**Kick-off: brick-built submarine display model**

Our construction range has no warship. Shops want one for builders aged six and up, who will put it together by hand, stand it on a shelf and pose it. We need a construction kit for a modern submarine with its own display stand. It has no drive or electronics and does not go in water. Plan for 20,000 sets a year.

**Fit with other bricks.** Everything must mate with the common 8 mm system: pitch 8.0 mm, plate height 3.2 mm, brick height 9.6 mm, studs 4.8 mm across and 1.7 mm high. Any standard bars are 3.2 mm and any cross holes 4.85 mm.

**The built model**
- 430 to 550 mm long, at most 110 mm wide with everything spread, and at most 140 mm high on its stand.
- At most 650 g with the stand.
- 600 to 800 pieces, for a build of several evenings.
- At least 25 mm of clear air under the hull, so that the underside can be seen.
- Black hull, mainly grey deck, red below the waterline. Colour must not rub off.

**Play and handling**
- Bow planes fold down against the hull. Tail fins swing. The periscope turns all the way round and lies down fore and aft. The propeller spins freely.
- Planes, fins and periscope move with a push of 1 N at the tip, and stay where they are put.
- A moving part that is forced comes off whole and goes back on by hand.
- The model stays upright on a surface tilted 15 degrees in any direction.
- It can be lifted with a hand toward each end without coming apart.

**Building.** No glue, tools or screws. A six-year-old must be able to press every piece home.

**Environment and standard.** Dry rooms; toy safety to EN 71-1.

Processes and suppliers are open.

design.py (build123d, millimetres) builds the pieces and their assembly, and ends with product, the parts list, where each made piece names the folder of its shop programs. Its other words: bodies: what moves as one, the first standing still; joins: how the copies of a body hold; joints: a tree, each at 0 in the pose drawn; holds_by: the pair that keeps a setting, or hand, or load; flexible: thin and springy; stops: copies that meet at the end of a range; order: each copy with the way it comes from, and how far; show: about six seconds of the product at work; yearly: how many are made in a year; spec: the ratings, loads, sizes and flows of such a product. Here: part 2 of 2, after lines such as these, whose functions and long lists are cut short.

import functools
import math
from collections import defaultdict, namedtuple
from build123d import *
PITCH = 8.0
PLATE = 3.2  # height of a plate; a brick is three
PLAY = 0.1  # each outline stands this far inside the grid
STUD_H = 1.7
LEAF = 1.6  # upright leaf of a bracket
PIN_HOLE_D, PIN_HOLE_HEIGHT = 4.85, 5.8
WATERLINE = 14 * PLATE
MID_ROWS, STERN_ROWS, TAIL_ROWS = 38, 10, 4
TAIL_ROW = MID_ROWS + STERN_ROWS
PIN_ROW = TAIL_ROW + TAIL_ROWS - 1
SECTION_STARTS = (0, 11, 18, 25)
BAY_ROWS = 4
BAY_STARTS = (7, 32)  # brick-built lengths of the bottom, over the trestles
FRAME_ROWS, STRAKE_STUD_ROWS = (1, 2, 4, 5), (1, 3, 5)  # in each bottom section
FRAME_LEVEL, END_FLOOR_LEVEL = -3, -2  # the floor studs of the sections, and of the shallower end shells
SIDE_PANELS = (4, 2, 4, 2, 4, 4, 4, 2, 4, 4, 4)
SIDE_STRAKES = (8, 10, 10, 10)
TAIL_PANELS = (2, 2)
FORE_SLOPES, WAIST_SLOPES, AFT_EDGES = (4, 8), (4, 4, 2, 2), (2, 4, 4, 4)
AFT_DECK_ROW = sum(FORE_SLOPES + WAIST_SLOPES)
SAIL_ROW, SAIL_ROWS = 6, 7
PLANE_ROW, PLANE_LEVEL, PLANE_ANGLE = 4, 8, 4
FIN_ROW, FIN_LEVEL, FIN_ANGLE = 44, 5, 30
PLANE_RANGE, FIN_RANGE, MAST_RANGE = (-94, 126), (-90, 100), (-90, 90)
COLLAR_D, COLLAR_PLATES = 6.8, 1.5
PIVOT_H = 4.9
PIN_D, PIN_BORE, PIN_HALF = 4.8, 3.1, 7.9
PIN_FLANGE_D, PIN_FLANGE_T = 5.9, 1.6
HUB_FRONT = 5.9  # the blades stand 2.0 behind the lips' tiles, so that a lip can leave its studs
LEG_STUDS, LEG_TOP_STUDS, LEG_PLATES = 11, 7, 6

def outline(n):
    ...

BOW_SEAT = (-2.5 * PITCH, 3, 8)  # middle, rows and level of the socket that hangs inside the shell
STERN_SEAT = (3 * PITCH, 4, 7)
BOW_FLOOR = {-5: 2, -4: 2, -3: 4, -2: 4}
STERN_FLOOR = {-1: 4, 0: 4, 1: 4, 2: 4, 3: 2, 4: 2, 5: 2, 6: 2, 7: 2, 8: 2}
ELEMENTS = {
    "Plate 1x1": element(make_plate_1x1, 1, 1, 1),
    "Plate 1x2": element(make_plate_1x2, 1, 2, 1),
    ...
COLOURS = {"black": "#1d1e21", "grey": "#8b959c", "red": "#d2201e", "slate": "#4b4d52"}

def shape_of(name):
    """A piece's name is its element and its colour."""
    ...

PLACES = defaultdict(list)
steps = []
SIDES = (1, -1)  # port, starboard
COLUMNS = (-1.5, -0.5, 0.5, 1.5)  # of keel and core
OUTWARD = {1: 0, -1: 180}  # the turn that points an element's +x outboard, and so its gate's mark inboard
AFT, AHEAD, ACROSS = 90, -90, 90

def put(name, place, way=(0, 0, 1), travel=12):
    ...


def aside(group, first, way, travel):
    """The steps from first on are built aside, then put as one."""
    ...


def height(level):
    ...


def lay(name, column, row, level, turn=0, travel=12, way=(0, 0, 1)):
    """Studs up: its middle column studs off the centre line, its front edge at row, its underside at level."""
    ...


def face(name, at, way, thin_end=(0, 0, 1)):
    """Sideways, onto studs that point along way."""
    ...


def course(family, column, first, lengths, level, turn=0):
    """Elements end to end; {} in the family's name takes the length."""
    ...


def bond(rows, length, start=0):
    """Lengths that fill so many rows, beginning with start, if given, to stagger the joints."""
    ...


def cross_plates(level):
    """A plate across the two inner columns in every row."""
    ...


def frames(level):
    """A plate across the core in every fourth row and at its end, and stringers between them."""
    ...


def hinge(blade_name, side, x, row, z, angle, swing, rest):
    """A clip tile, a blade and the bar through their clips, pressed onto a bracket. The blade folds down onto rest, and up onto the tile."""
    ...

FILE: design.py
# Trestles
for row in BAY_STARTS:
    base = -round(WATERLINE / PLATE)
    lay("Trestle leg slate", 0, row, base)
    for side in SIDES:
        lay("Tile 2x2 black", side * 2.5, row, base + LEG_PLATES, OUTWARD[side])
    for k in range(2):
        lay("Jumper 1x3 black", 0, row + k, base + LEG_PLATES, ACROSS)
    lay("Round brick 2x2 black", 0, row, base + LEG_PLATES + 1)
hull_from = len(steps)

# Red bottom: shells, and bays of small elements between them
for row in BAY_STARTS:
    for k in (0, 2):
        lay("Plate 2x4 red", 0, row + k, -4, ACROSS)
    for level in (-3, -2):
        course("Plate 2x{} red", 0, row, (2, 2), level)
    for side in SIDES:
        for k in range(BAY_ROWS):
            lay("Inverted slope 2x1 red", side * 2, row + k, -3, OUTWARD[side])
    for column in (-2, 0, 2):
        lay("Plate 2x4 red", column, row, -1)
lay("Bow bottom red", 0, 0, 0, travel=20)
for row in SECTION_STARTS:
    lay("Bottom section red", 0, row, 0, travel=20)
lay("Stern bottom red", 0, MID_ROWS, 0, travel=20)

# Floors inside the shells fill them up to the keel
for start in SECTION_STARTS:
    for row in FRAME_ROWS:
        lay("Brick 1x4 grey", 0, start + row, FRAME_LEVEL, ACROSS)
for start, floor in ((0, BOW_FLOOR), (MID_ROWS, STERN_FLOOR)):
    for row, columns in floor.items():
        lay(f"Plate 1x{columns} grey", 0, start + row, END_FLOOR_LEVEL, ACROSS)
    for column in COLUMNS:
        rows = [row for row, columns in floor.items() if abs(column) < columns / 2]
        course("Plate 1x{} grey", column, start + rows[0], bond(len(rows), 4), END_FLOOR_LEVEL + 1)

# Keel: three layers whose joints are two studs apart, from inside the bow to the tail
KEEL_FIRST, KEEL_ROWS = -3, 44
KEEL_END = KEEL_FIRST + KEEL_ROWS
for column in COLUMNS:
    course("Plate 1x{} grey", column, KEEL_FIRST, bond(KEEL_ROWS, 4), 0)
for row in (KEEL_FIRST - 2, KEEL_END):
    lay("Plate 2x2 grey", 0, row, 0)

# The tail is built aside as a box round the keel's last three plates, whose steps the next layers lap
tail_from = len(steps)
lay("Plate 2x4 red", 0, TAIL_ROW, -1, ACROSS)  # ties the walls' fore bricks to the keel from below
lay("Plate 1x2 red", 0, TAIL_ROW + 2, -1, ACROSS)
lay("Hanging bracket 1x2 red", 0, PIN_ROW, -1, AFT)
for side in SIDES:
    lay("Plate 1x2 red", side * 1.5, TAIL_ROW + 2, -1)
keel_from = len(steps)
for level, length in enumerate((8, 6, 4)):
    lay(f"Plate 2x{length} grey", 0, PIN_ROW - length, level)
aside("tail keel", keel_from, (0, 0, 1), 12)
for side in SIDES:
    course("Brick 1x{} black", side * 1.5, TAIL_ROW, TAIL_PANELS, 0)
pin_brick = lay("Pin brick 1x2 black", 0, PIN_ROW, 0, ACROSS)
lay("Plate 1x4 black", 0, TAIL_ROW + 2, 3, ACROSS)  # ties their aft bricks to it from above
lay("Plate 2x2 black", 0, TAIL_ROW, 3)
lay("Standing bracket 1x2 black", 0, PIN_ROW, 3, AFT)
for side in SIDES:
    lay("Jumper 1x2 black", side * 1.5, TAIL_ROW, 3)
    lay("Plate 1x1 black", side * 1.5, PIN_ROW, 3)
    lay("Dome 1x1 black", side * 1.5, TAIL_ROW + 0.5, 4, OUTWARD[side])
    lay("Slope 1x2 black", side * 1.5, TAIL_ROW + 2, 4, OUTWARD[side])
lay("Plate 2x4 black", 0, TAIL_ROW, 4)
for side in SIDES:
    lay("Tile 1x4 black", side * 0.5, TAIL_ROW, 5, OUTWARD[side])
for side in SIDES:  # the box lies on its roof for these
    for k in range(TAIL_ROWS):
        lay("Inverted slope 2x1 red", side, TAIL_ROW + k, -3, OUTWARD[side], way=(0, 0, -1))
aside("tail", tail_from, (0, 0, 1), 20)

# The keel's upper layers, and the strakes beside it
for side in SIDES:
    course("Plate 1x{} grey", side * 1.5, KEEL_FIRST, bond(KEEL_ROWS, 4, 2), 1)
course("Plate 2x{} grey", 0, KEEL_FIRST - 2, [*bond(KEEL_ROWS, 4), 6], 1)
for side in SIDES:
    course("Plate 2x{} grey", side, KEEL_FIRST, bond(KEEL_ROWS, 4), 2)
lay("Plate 2x2 grey", 0, KEEL_FIRST - 2, 2)
lay("Plate 2x6 grey", 0, KEEL_END, 2)
for side in SIDES:
    course("Smooth brick 1x{} black", side * 2.5, 0, SIDE_STRAKES, 0, OUTWARD[side])

for side in SIDES:
    for row in range(0, MID_ROWS, 2):
        lay("Standing bracket 1x2 black", side * 1.5, row, 3, OUTWARD[side])
cross_plates(3)
frames(4)
for k, column in enumerate(COLUMNS):
    course("Plate 1x{} black", column, 0, bond(MID_ROWS, 4, 2 + k % 2), 5)
frames(6)
for side in SIDES:
    for row in range(0, MID_ROWS, 2):
        lay("Plate 1x2 black" if row == PLANE_ROW else "Hanging bracket 1x2 black", side * 1.5, row, 7, OUTWARD[side])
cross_plates(7)

# Seats of the upper shells and of the fins
for start, (middle, rows, top) in ((0, BOW_SEAT), (MID_ROWS, STERN_SEAT)):
    first = start + round(middle / PITCH - rows / 2)
    for k in range(rows):
        lay("Brick 1x2 grey", 0, first + k, 3, ACROSS)
    for level in range(6, top):
        lay(f"Plate 2x{rows} grey", 0, first, level)
for level in range(3, FIN_LEVEL):
    lay("Plate 2x2 black", 0, FIN_ROW, level)
for side in SIDES:
    lay("Standing bracket 1x2 black", side * 0.5, FIN_ROW, FIN_LEVEL, OUTWARD[side])
lay("Tile 2x2 black", 0, FIN_ROW, FIN_LEVEL + 1)  # locks both brackets

# Deck
for side in SIDES:
    lay("Plate 1x4 grey", side * 1.5, 0, PLANE_LEVEL)
    lay("Hanging bracket 1x2 grey", side * 1.5, PLANE_ROW, PLANE_LEVEL, OUTWARD[side])
    course("Plate 1x{} grey", side * 1.5, PLANE_ROW + 2, bond(AFT_DECK_ROW - PLANE_ROW - 2, 4), PLANE_LEVEL)
for side in SIDES:
    course("Plate 1x{} grey", side * 0.5, 0, bond(AFT_DECK_ROW, 2, 4) if side < 0 else [3, *bond(AFT_DECK_ROW - 6, 2), 3], PLANE_LEVEL)
course("Plate 2x{} grey", 0, 0, bond(AFT_DECK_ROW, 2, 3)[:-2] + [3], 9)
for side in SIDES:
    course("Low slope 1x{} grey", side * 1.5, 0, FORE_SLOPES, 9, OUTWARD[side])
    course("Slope 1x{} grey", side * 1.5, sum(FORE_SLOPES), WAIST_SLOPES, 9, OUTWARD[side])
    course("Deck edge 1x{} grey", side * 1.5, AFT_DECK_ROW, AFT_EDGES, 8, OUTWARD[side])
lay("Tile 2x6 black", 0, 0, 10)
for k in range(SAIL_ROWS):
    lay("Jumper 1x2 black", 0, SAIL_ROW + k, 10, ACROSS)
course("Tile 2x{} grey", 0, SAIL_ROW + SAIL_ROWS, (3, 2, 6), 10)
for row in range(AFT_DECK_ROW, MID_ROWS):
    lay("Jumper 1x2 grey", 0, row, 8, ACROSS)
course("Tile 3x{} grey", 0, AFT_DECK_ROW, (8, 6), 9)

# Side skin and upper shells
SKIN = 2 * PITCH + LEAF
PLANE_RESTS = {}
for side in SIDES:
    row = 0
    for length in SIDE_PANELS:
        y = (row + length / 2) * PITCH
        if row == PLANE_ROW:
            PLANE_RESTS[side] = face("Rounded brick 1x2 black", (side * SKIN, y, height(3) + PITCH / 2), (side, 0, 0))
        else:
            face(f"Curved slope 2x{length} black", (side * SKIN, y, height(3) + PITCH), (side, 0, 0))
        row += length
lay("Bow shell black", 0, 0, 0, travel=40)
stern_shell = lay("Stern shell black", 0, MID_ROWS, 0, travel=40)

# Tail duct
TAIL_END = (PIN_ROW + 1) * PITCH
SHAFT = (0, TAIL_END, height(0) + PIN_HOLE_HEIGHT)
face("Duct lip black", (0, TAIL_END + LEAF, height(3) + PITCH / 2), (0, 1, 0))
face("Duct lip red", (0, TAIL_END + LEAF, height(0) - PITCH / 2), (0, 1, 0), (0, 0, -1))
pin = put("Pin slate", Location(SHAFT), (0, 1, 0), 20)
propeller = put("Propeller slate", Plane((0, TAIL_END + PIN_FLANGE_T / 2 + PLAY + HUB_FRONT, SHAFT[2]), x_dir=(0, 0, 1), z_dir=(0, 1, 0)).location, (0, 1, 0))

# Sail
SAIL_FACE = outline(1) / 2
lay("Single stud post black", 0, SAIL_ROW, 11, AHEAD, 20)
for name, k in (("Double stud post", 1), ("Mast post 1x2", 2), ("Double stud post", 4)):
    lay(f"{name} black", 0, SAIL_ROW + k, 11, 0, 20)
for level in (11, 12):
    lay("Plate 1x2 black", 0, SAIL_ROW + 5, level)
lay("Brick 1x1 black", 0, SAIL_ROW + 5, 13)
lay("Slope 1x1 black", 0, SAIL_ROW + 6, 13, AFT)
face("Slope 2x1 black", (0, SAIL_ROW * PITCH + PLAY, height(11) + PITCH), (0, -1, 0))
for side in SIDES:
    face("Curved slope 2x4 black", (side * SAIL_FACE, (SAIL_ROW + 2) * PITCH, height(11) + PITCH), (side, 0, 0))
    face("Slope 1x1 black", (side * SAIL_FACE, (SAIL_ROW + 4.5) * PITCH, height(11) + 1.5 * PITCH), (side, 0, 0))
    face("Curved slope 3x1 black", (side * SAIL_FACE, (SAIL_ROW + 5.5) * PITCH, height(11) + PITCH / 2), (side, 0, 0), (0, 1, 0))
lay("Round end tile 1x2 black", 0, SAIL_ROW, 16)
lay("Round end tile 1x2 black", 0, SAIL_ROW + 4, 16, 180)
MAST_LEVEL = 16 + COLLAR_PLATES
mast_foot = lay("Collar 1x1 black", 0, SAIL_ROW + 2.5, 16)
mast_base = lay("Periscope base black", 0, SAIL_ROW + 2.5, MAST_LEVEL)
MAST_PIVOT = (0, (SAIL_ROW + 3) * PITCH, height(MAST_LEVEL) + PIVOT_H)
mast = put("Periscope rod black", Location(MAST_PIVOT))
aside("hull", hull_from, (0, 0, 1), 20)

# Bow planes and tail fins
BLADES = {}
for side, hand in zip(SIDES, ("port", "starboard")):
    BLADES[f"{hand} plane"] = hinge("Bow plane grey", side, SKIN, PLANE_ROW, height(PLANE_LEVEL + 1) - PITCH / 2, PLANE_ANGLE, PLANE_RANGE, PLANE_RESTS[side])
    BLADES[f"{hand} fin"] = hinge("Tail fin black", side, PITCH + LEAF, FIN_ROW, height(FIN_LEVEL) + PITCH / 2, FIN_ANGLE, FIN_RANGE, stern_shell)


def stud_joins():
    """A press fit wherever a stud of one copy stands in a socket of another."""
    found = {"studs": {}, "sockets": {}}
    for name, places in PLACES.items():
        for number, place in enumerate(places, 1):
            for kind, spots in found.items():
                for spot in getattr(ELEMENTS[shape_of(name)], kind):
                    spots[tuple(round(v, 2) for v in (place * Location(spot)).position)] = f"{name}-{number}"
    pairs = {(copy, found["sockets"][spot]) for spot, copy in found["studs"].items() if spot in found["sockets"]}
    return [[*pair, "press"] for pair in sorted(pairs)]


@functools.cache
def solid(shape):
    return ELEMENTS[shape].make()


def copies(name):
    return [place * solid(shape_of(name)) for place in PLACES[name]]


if __name__ == "__main__":
    assembly = Compound(children=[
        *copies("Bar slate"),  # Bar slate
        *copies("Bottom section red"),  # Bottom section red
        *copies("Bow bottom red"),  # Bow bottom red
        *copies("Bow plane grey"),  # Bow plane grey
        *copies("Bow shell black"),  # Bow shell black
        *copies("Brick 1x1 black"),  # Brick 1x1 black
        *copies("Brick 1x2 black"),  # Brick 1x2 black
        *copies("Brick 1x2 grey"),  # Brick 1x2 grey
        *copies("Brick 1x4 grey"),  # Brick 1x4 grey
        *copies("Clip tile 1x2 black"),  # Clip tile 1x2 black
        *copies("Clip tile 1x2 grey"),  # Clip tile 1x2 grey
        *copies("Collar 1x1 black"),  # Collar 1x1 black
        *copies("Curved slope 2x2 black"),  # Curved slope 2x2 black
        *copies("Curved slope 2x4 black"),  # Curved slope 2x4 black
        *copies("Curved slope 3x1 black"),  # Curved slope 3x1 black
        *copies("Deck edge 1x2 grey"),  # Deck edge 1x2 grey
        *copies("Deck edge 1x4 grey"),  # Deck edge 1x4 grey
        *copies("Dome 1x1 black"),  # Dome 1x1 black
        *copies("Double stud post black"),  # Double stud post black
        *copies("Duct lip black"),  # Duct lip black
        *copies("Duct lip red"),  # Duct lip red
        *copies("Hanging bracket 1x2 black"),  # Hanging bracket 1x2 black
        *copies("Hanging bracket 1x2 grey"),  # Hanging bracket 1x2 grey
        *copies("Hanging bracket 1x2 red"),  # Hanging bracket 1x2 red
        *copies("Inverted slope 2x1 red"),  # Inverted slope 2x1 red
        *copies("Jumper 1x2 black"),  # Jumper 1x2 black
        *copies("Jumper 1x2 grey"),  # Jumper 1x2 grey
        *copies("Jumper 1x3 black"),  # Jumper 1x3 black
        *copies("Low slope 1x4 grey"),  # Low slope 1x4 grey
        *copies("Low slope 1x8 grey"),  # Low slope 1x8 grey
        *copies("Mast post 1x2 black"),  # Mast post 1x2 black
        *copies("Periscope base black"),  # Periscope base black
        *copies("Periscope rod black"),  # Periscope rod black
        *copies("Pin brick 1x2 black"),  # Pin brick 1x2 black
        *copies("Pin slate"),  # Pin slate
        *copies("Plate 1x1 black"),  # Plate 1x1 black
        *copies("Plate 1x2 black"),  # Plate 1x2 black
        *copies("Plate 1x2 grey"),  # Plate 1x2 grey
        *copies("Plate 1x2 red"),  # Plate 1x2 red
        *copies("Plate 1x3 black"),  # Plate 1x3 black
        *copies("Plate 1x3 grey"),  # Plate 1x3 grey
        *copies("Plate 1x4 black"),  # Plate 1x4 black
        *copies("Plate 1x4 grey"),  # Plate 1x4 grey
        *copies("Plate 2x2 black"),  # Plate 2x2 black
        *copies("Plate 2x2 grey"),  # Plate 2x2 grey
        *copies("Plate 2x2 red"),  # Plate 2x2 red
        *copies("Plate 2x3 grey"),  # Plate 2x3 grey
        *copies("Plate 2x4 black"),  # Plate 2x4 black
        *copies("Plate 2x4 grey"),  # Plate 2x4 grey
        *copies("Plate 2x4 red"),  # Plate 2x4 red
        *copies("Plate 2x6 grey"),  # Plate 2x6 grey
        *copies("Plate 2x8 grey"),  # Plate 2x8 grey
        *copies("Propeller slate"),  # Propeller slate
        *copies("Round brick 2x2 black"),  # Round brick 2x2 black
        *copies("Round end tile 1x2 black"),  # Round end tile 1x2 black
        *copies("Rounded brick 1x2 black"),  # Rounded brick 1x2 black
        *copies("Single stud post black"),  # Single stud post black
        *copies("Slope 1x1 black"),  # Slope 1x1 black
        *copies("Slope 1x2 black"),  # Slope 1x2 black
        *copies("Slope 1x2 grey"),  # Slope 1x2 grey
        *copies("Slope 1x4 grey"),  # Slope 1x4 grey
        *copies("Slope 2x1 black"),  # Slope 2x1 black
        *copies("Smooth brick 1x10 black"),  # Smooth brick 1x10 black
        *copies("Smooth brick 1x8 black"),  # Smooth brick 1x8 black
        *copies("Standing bracket 1x2 black"),  # Standing bracket 1x2 black
        *copies("Stern bottom red"),  # Stern bottom red
        *copies("Stern shell black"),  # Stern shell black
        *copies("Tail fin black"),  # Tail fin black
        *copies("Tile 1x4 black"),  # Tile 1x4 black
        *copies("Tile 2x2 black"),  # Tile 2x2 black
        *copies("Tile 2x2 grey"),  # Tile 2x2 grey
        *copies("Tile 2x3 grey"),  # Tile 2x3 grey
        *copies("Tile 2x6 black"),  # Tile 2x6 black
        *copies("Tile 2x6 grey"),  # Tile 2x6 grey
        *copies("Tile 3x6 grey"),  # Tile 3x6 grey
        *copies("Tile 3x8 grey"),  # Tile 3x8 grey
        *copies("Trestle leg slate"),  # Trestle leg slate
    ])

SPRINGY = ("Pin slate", "Periscope rod black")
product = {
    "name": "Brick-built submarine display model",
    "yearly": 20000,
    "pieces": {name: {"folder": shape_of(name).lower().replace(" ", "_"), "material": "acetal (POM)" if name in SPRINGY else "ABS",
                      "finish": f"{COLOURS[name.split()[-1]]} plastic",
                      **({"flexible": True} if name in SPRINGY else {})} for name in PLACES},
    "bodies": {"hull": [], **{name: [part["blade"]] for name, part in BLADES.items()},
               "periscope base": [mast_base], "periscope": [mast], "propeller": [propeller]},
    "joins": [*stud_joins(), *[[part["bar"], part["holder"], "press"] for part in BLADES.values()], [pin, pin_brick, "snap"]],
    "joints": [
        *[{"name": name, "type": "hinge", "on": "hull", "moves": name, "at": part["axis"], "axis": [0, -part["side"], 0],
           "range": part["range"], "holds_by": [part["bar"], part["blade"]]} for name, part in BLADES.items()],
        {"name": "periscope swivel", "type": "hinge", "on": "hull", "moves": "periscope base", "at": (*MAST_PIVOT[:2], height(MAST_LEVEL) + STUD_H / 2), "axis": [0, 0, 1], "holds_by": [mast_foot, mast_base]},
        {"name": "periscope tilt", "type": "hinge", "on": "periscope base", "moves": "periscope", "at": MAST_PIVOT, "axis": [1, 0, 0], "range": MAST_RANGE, "holds_by": [mast_base, mast]},
        {"name": "propeller", "type": "hinge", "on": "hull", "moves": "propeller", "at": (0, TAIL_END + PIN_HALF / 2, SHAFT[2]), "axis": [0, 1, 0]},
    ],
    "stops": [*[{"joint": name, "at": end, "between": [part["blade"], stop]} for name, part in BLADES.items() for end, stop in zip(part["range"], part["stops"])],
              *[{"joint": "periscope tilt", "at": end, "between": [mast, mast_base]} for end in MAST_RANGE]],
    "order": steps,
    "show": [
        {"move": {"port plane": 85, "starboard plane": 85, "periscope tilt": -80}, "seconds": 1.5},
        {"move": {"port plane": -30, "starboard plane": -30, "port fin": 30, "starboard fin": 30, "periscope tilt": 30}, "seconds": 1.5},
        {"move": {"periscope swivel": 360, "propeller": 270, "port fin": -30, "starboard fin": -30}, "seconds": 2},
        {"move": {"port plane": 0, "starboard plane": 0, "port fin": 0, "starboard fin": 0, "periscope tilt": 0, "propeller": 360}, "seconds": 1},
    ],
    "spec": {"size": [488, 88, 123], "grams": 530},
}
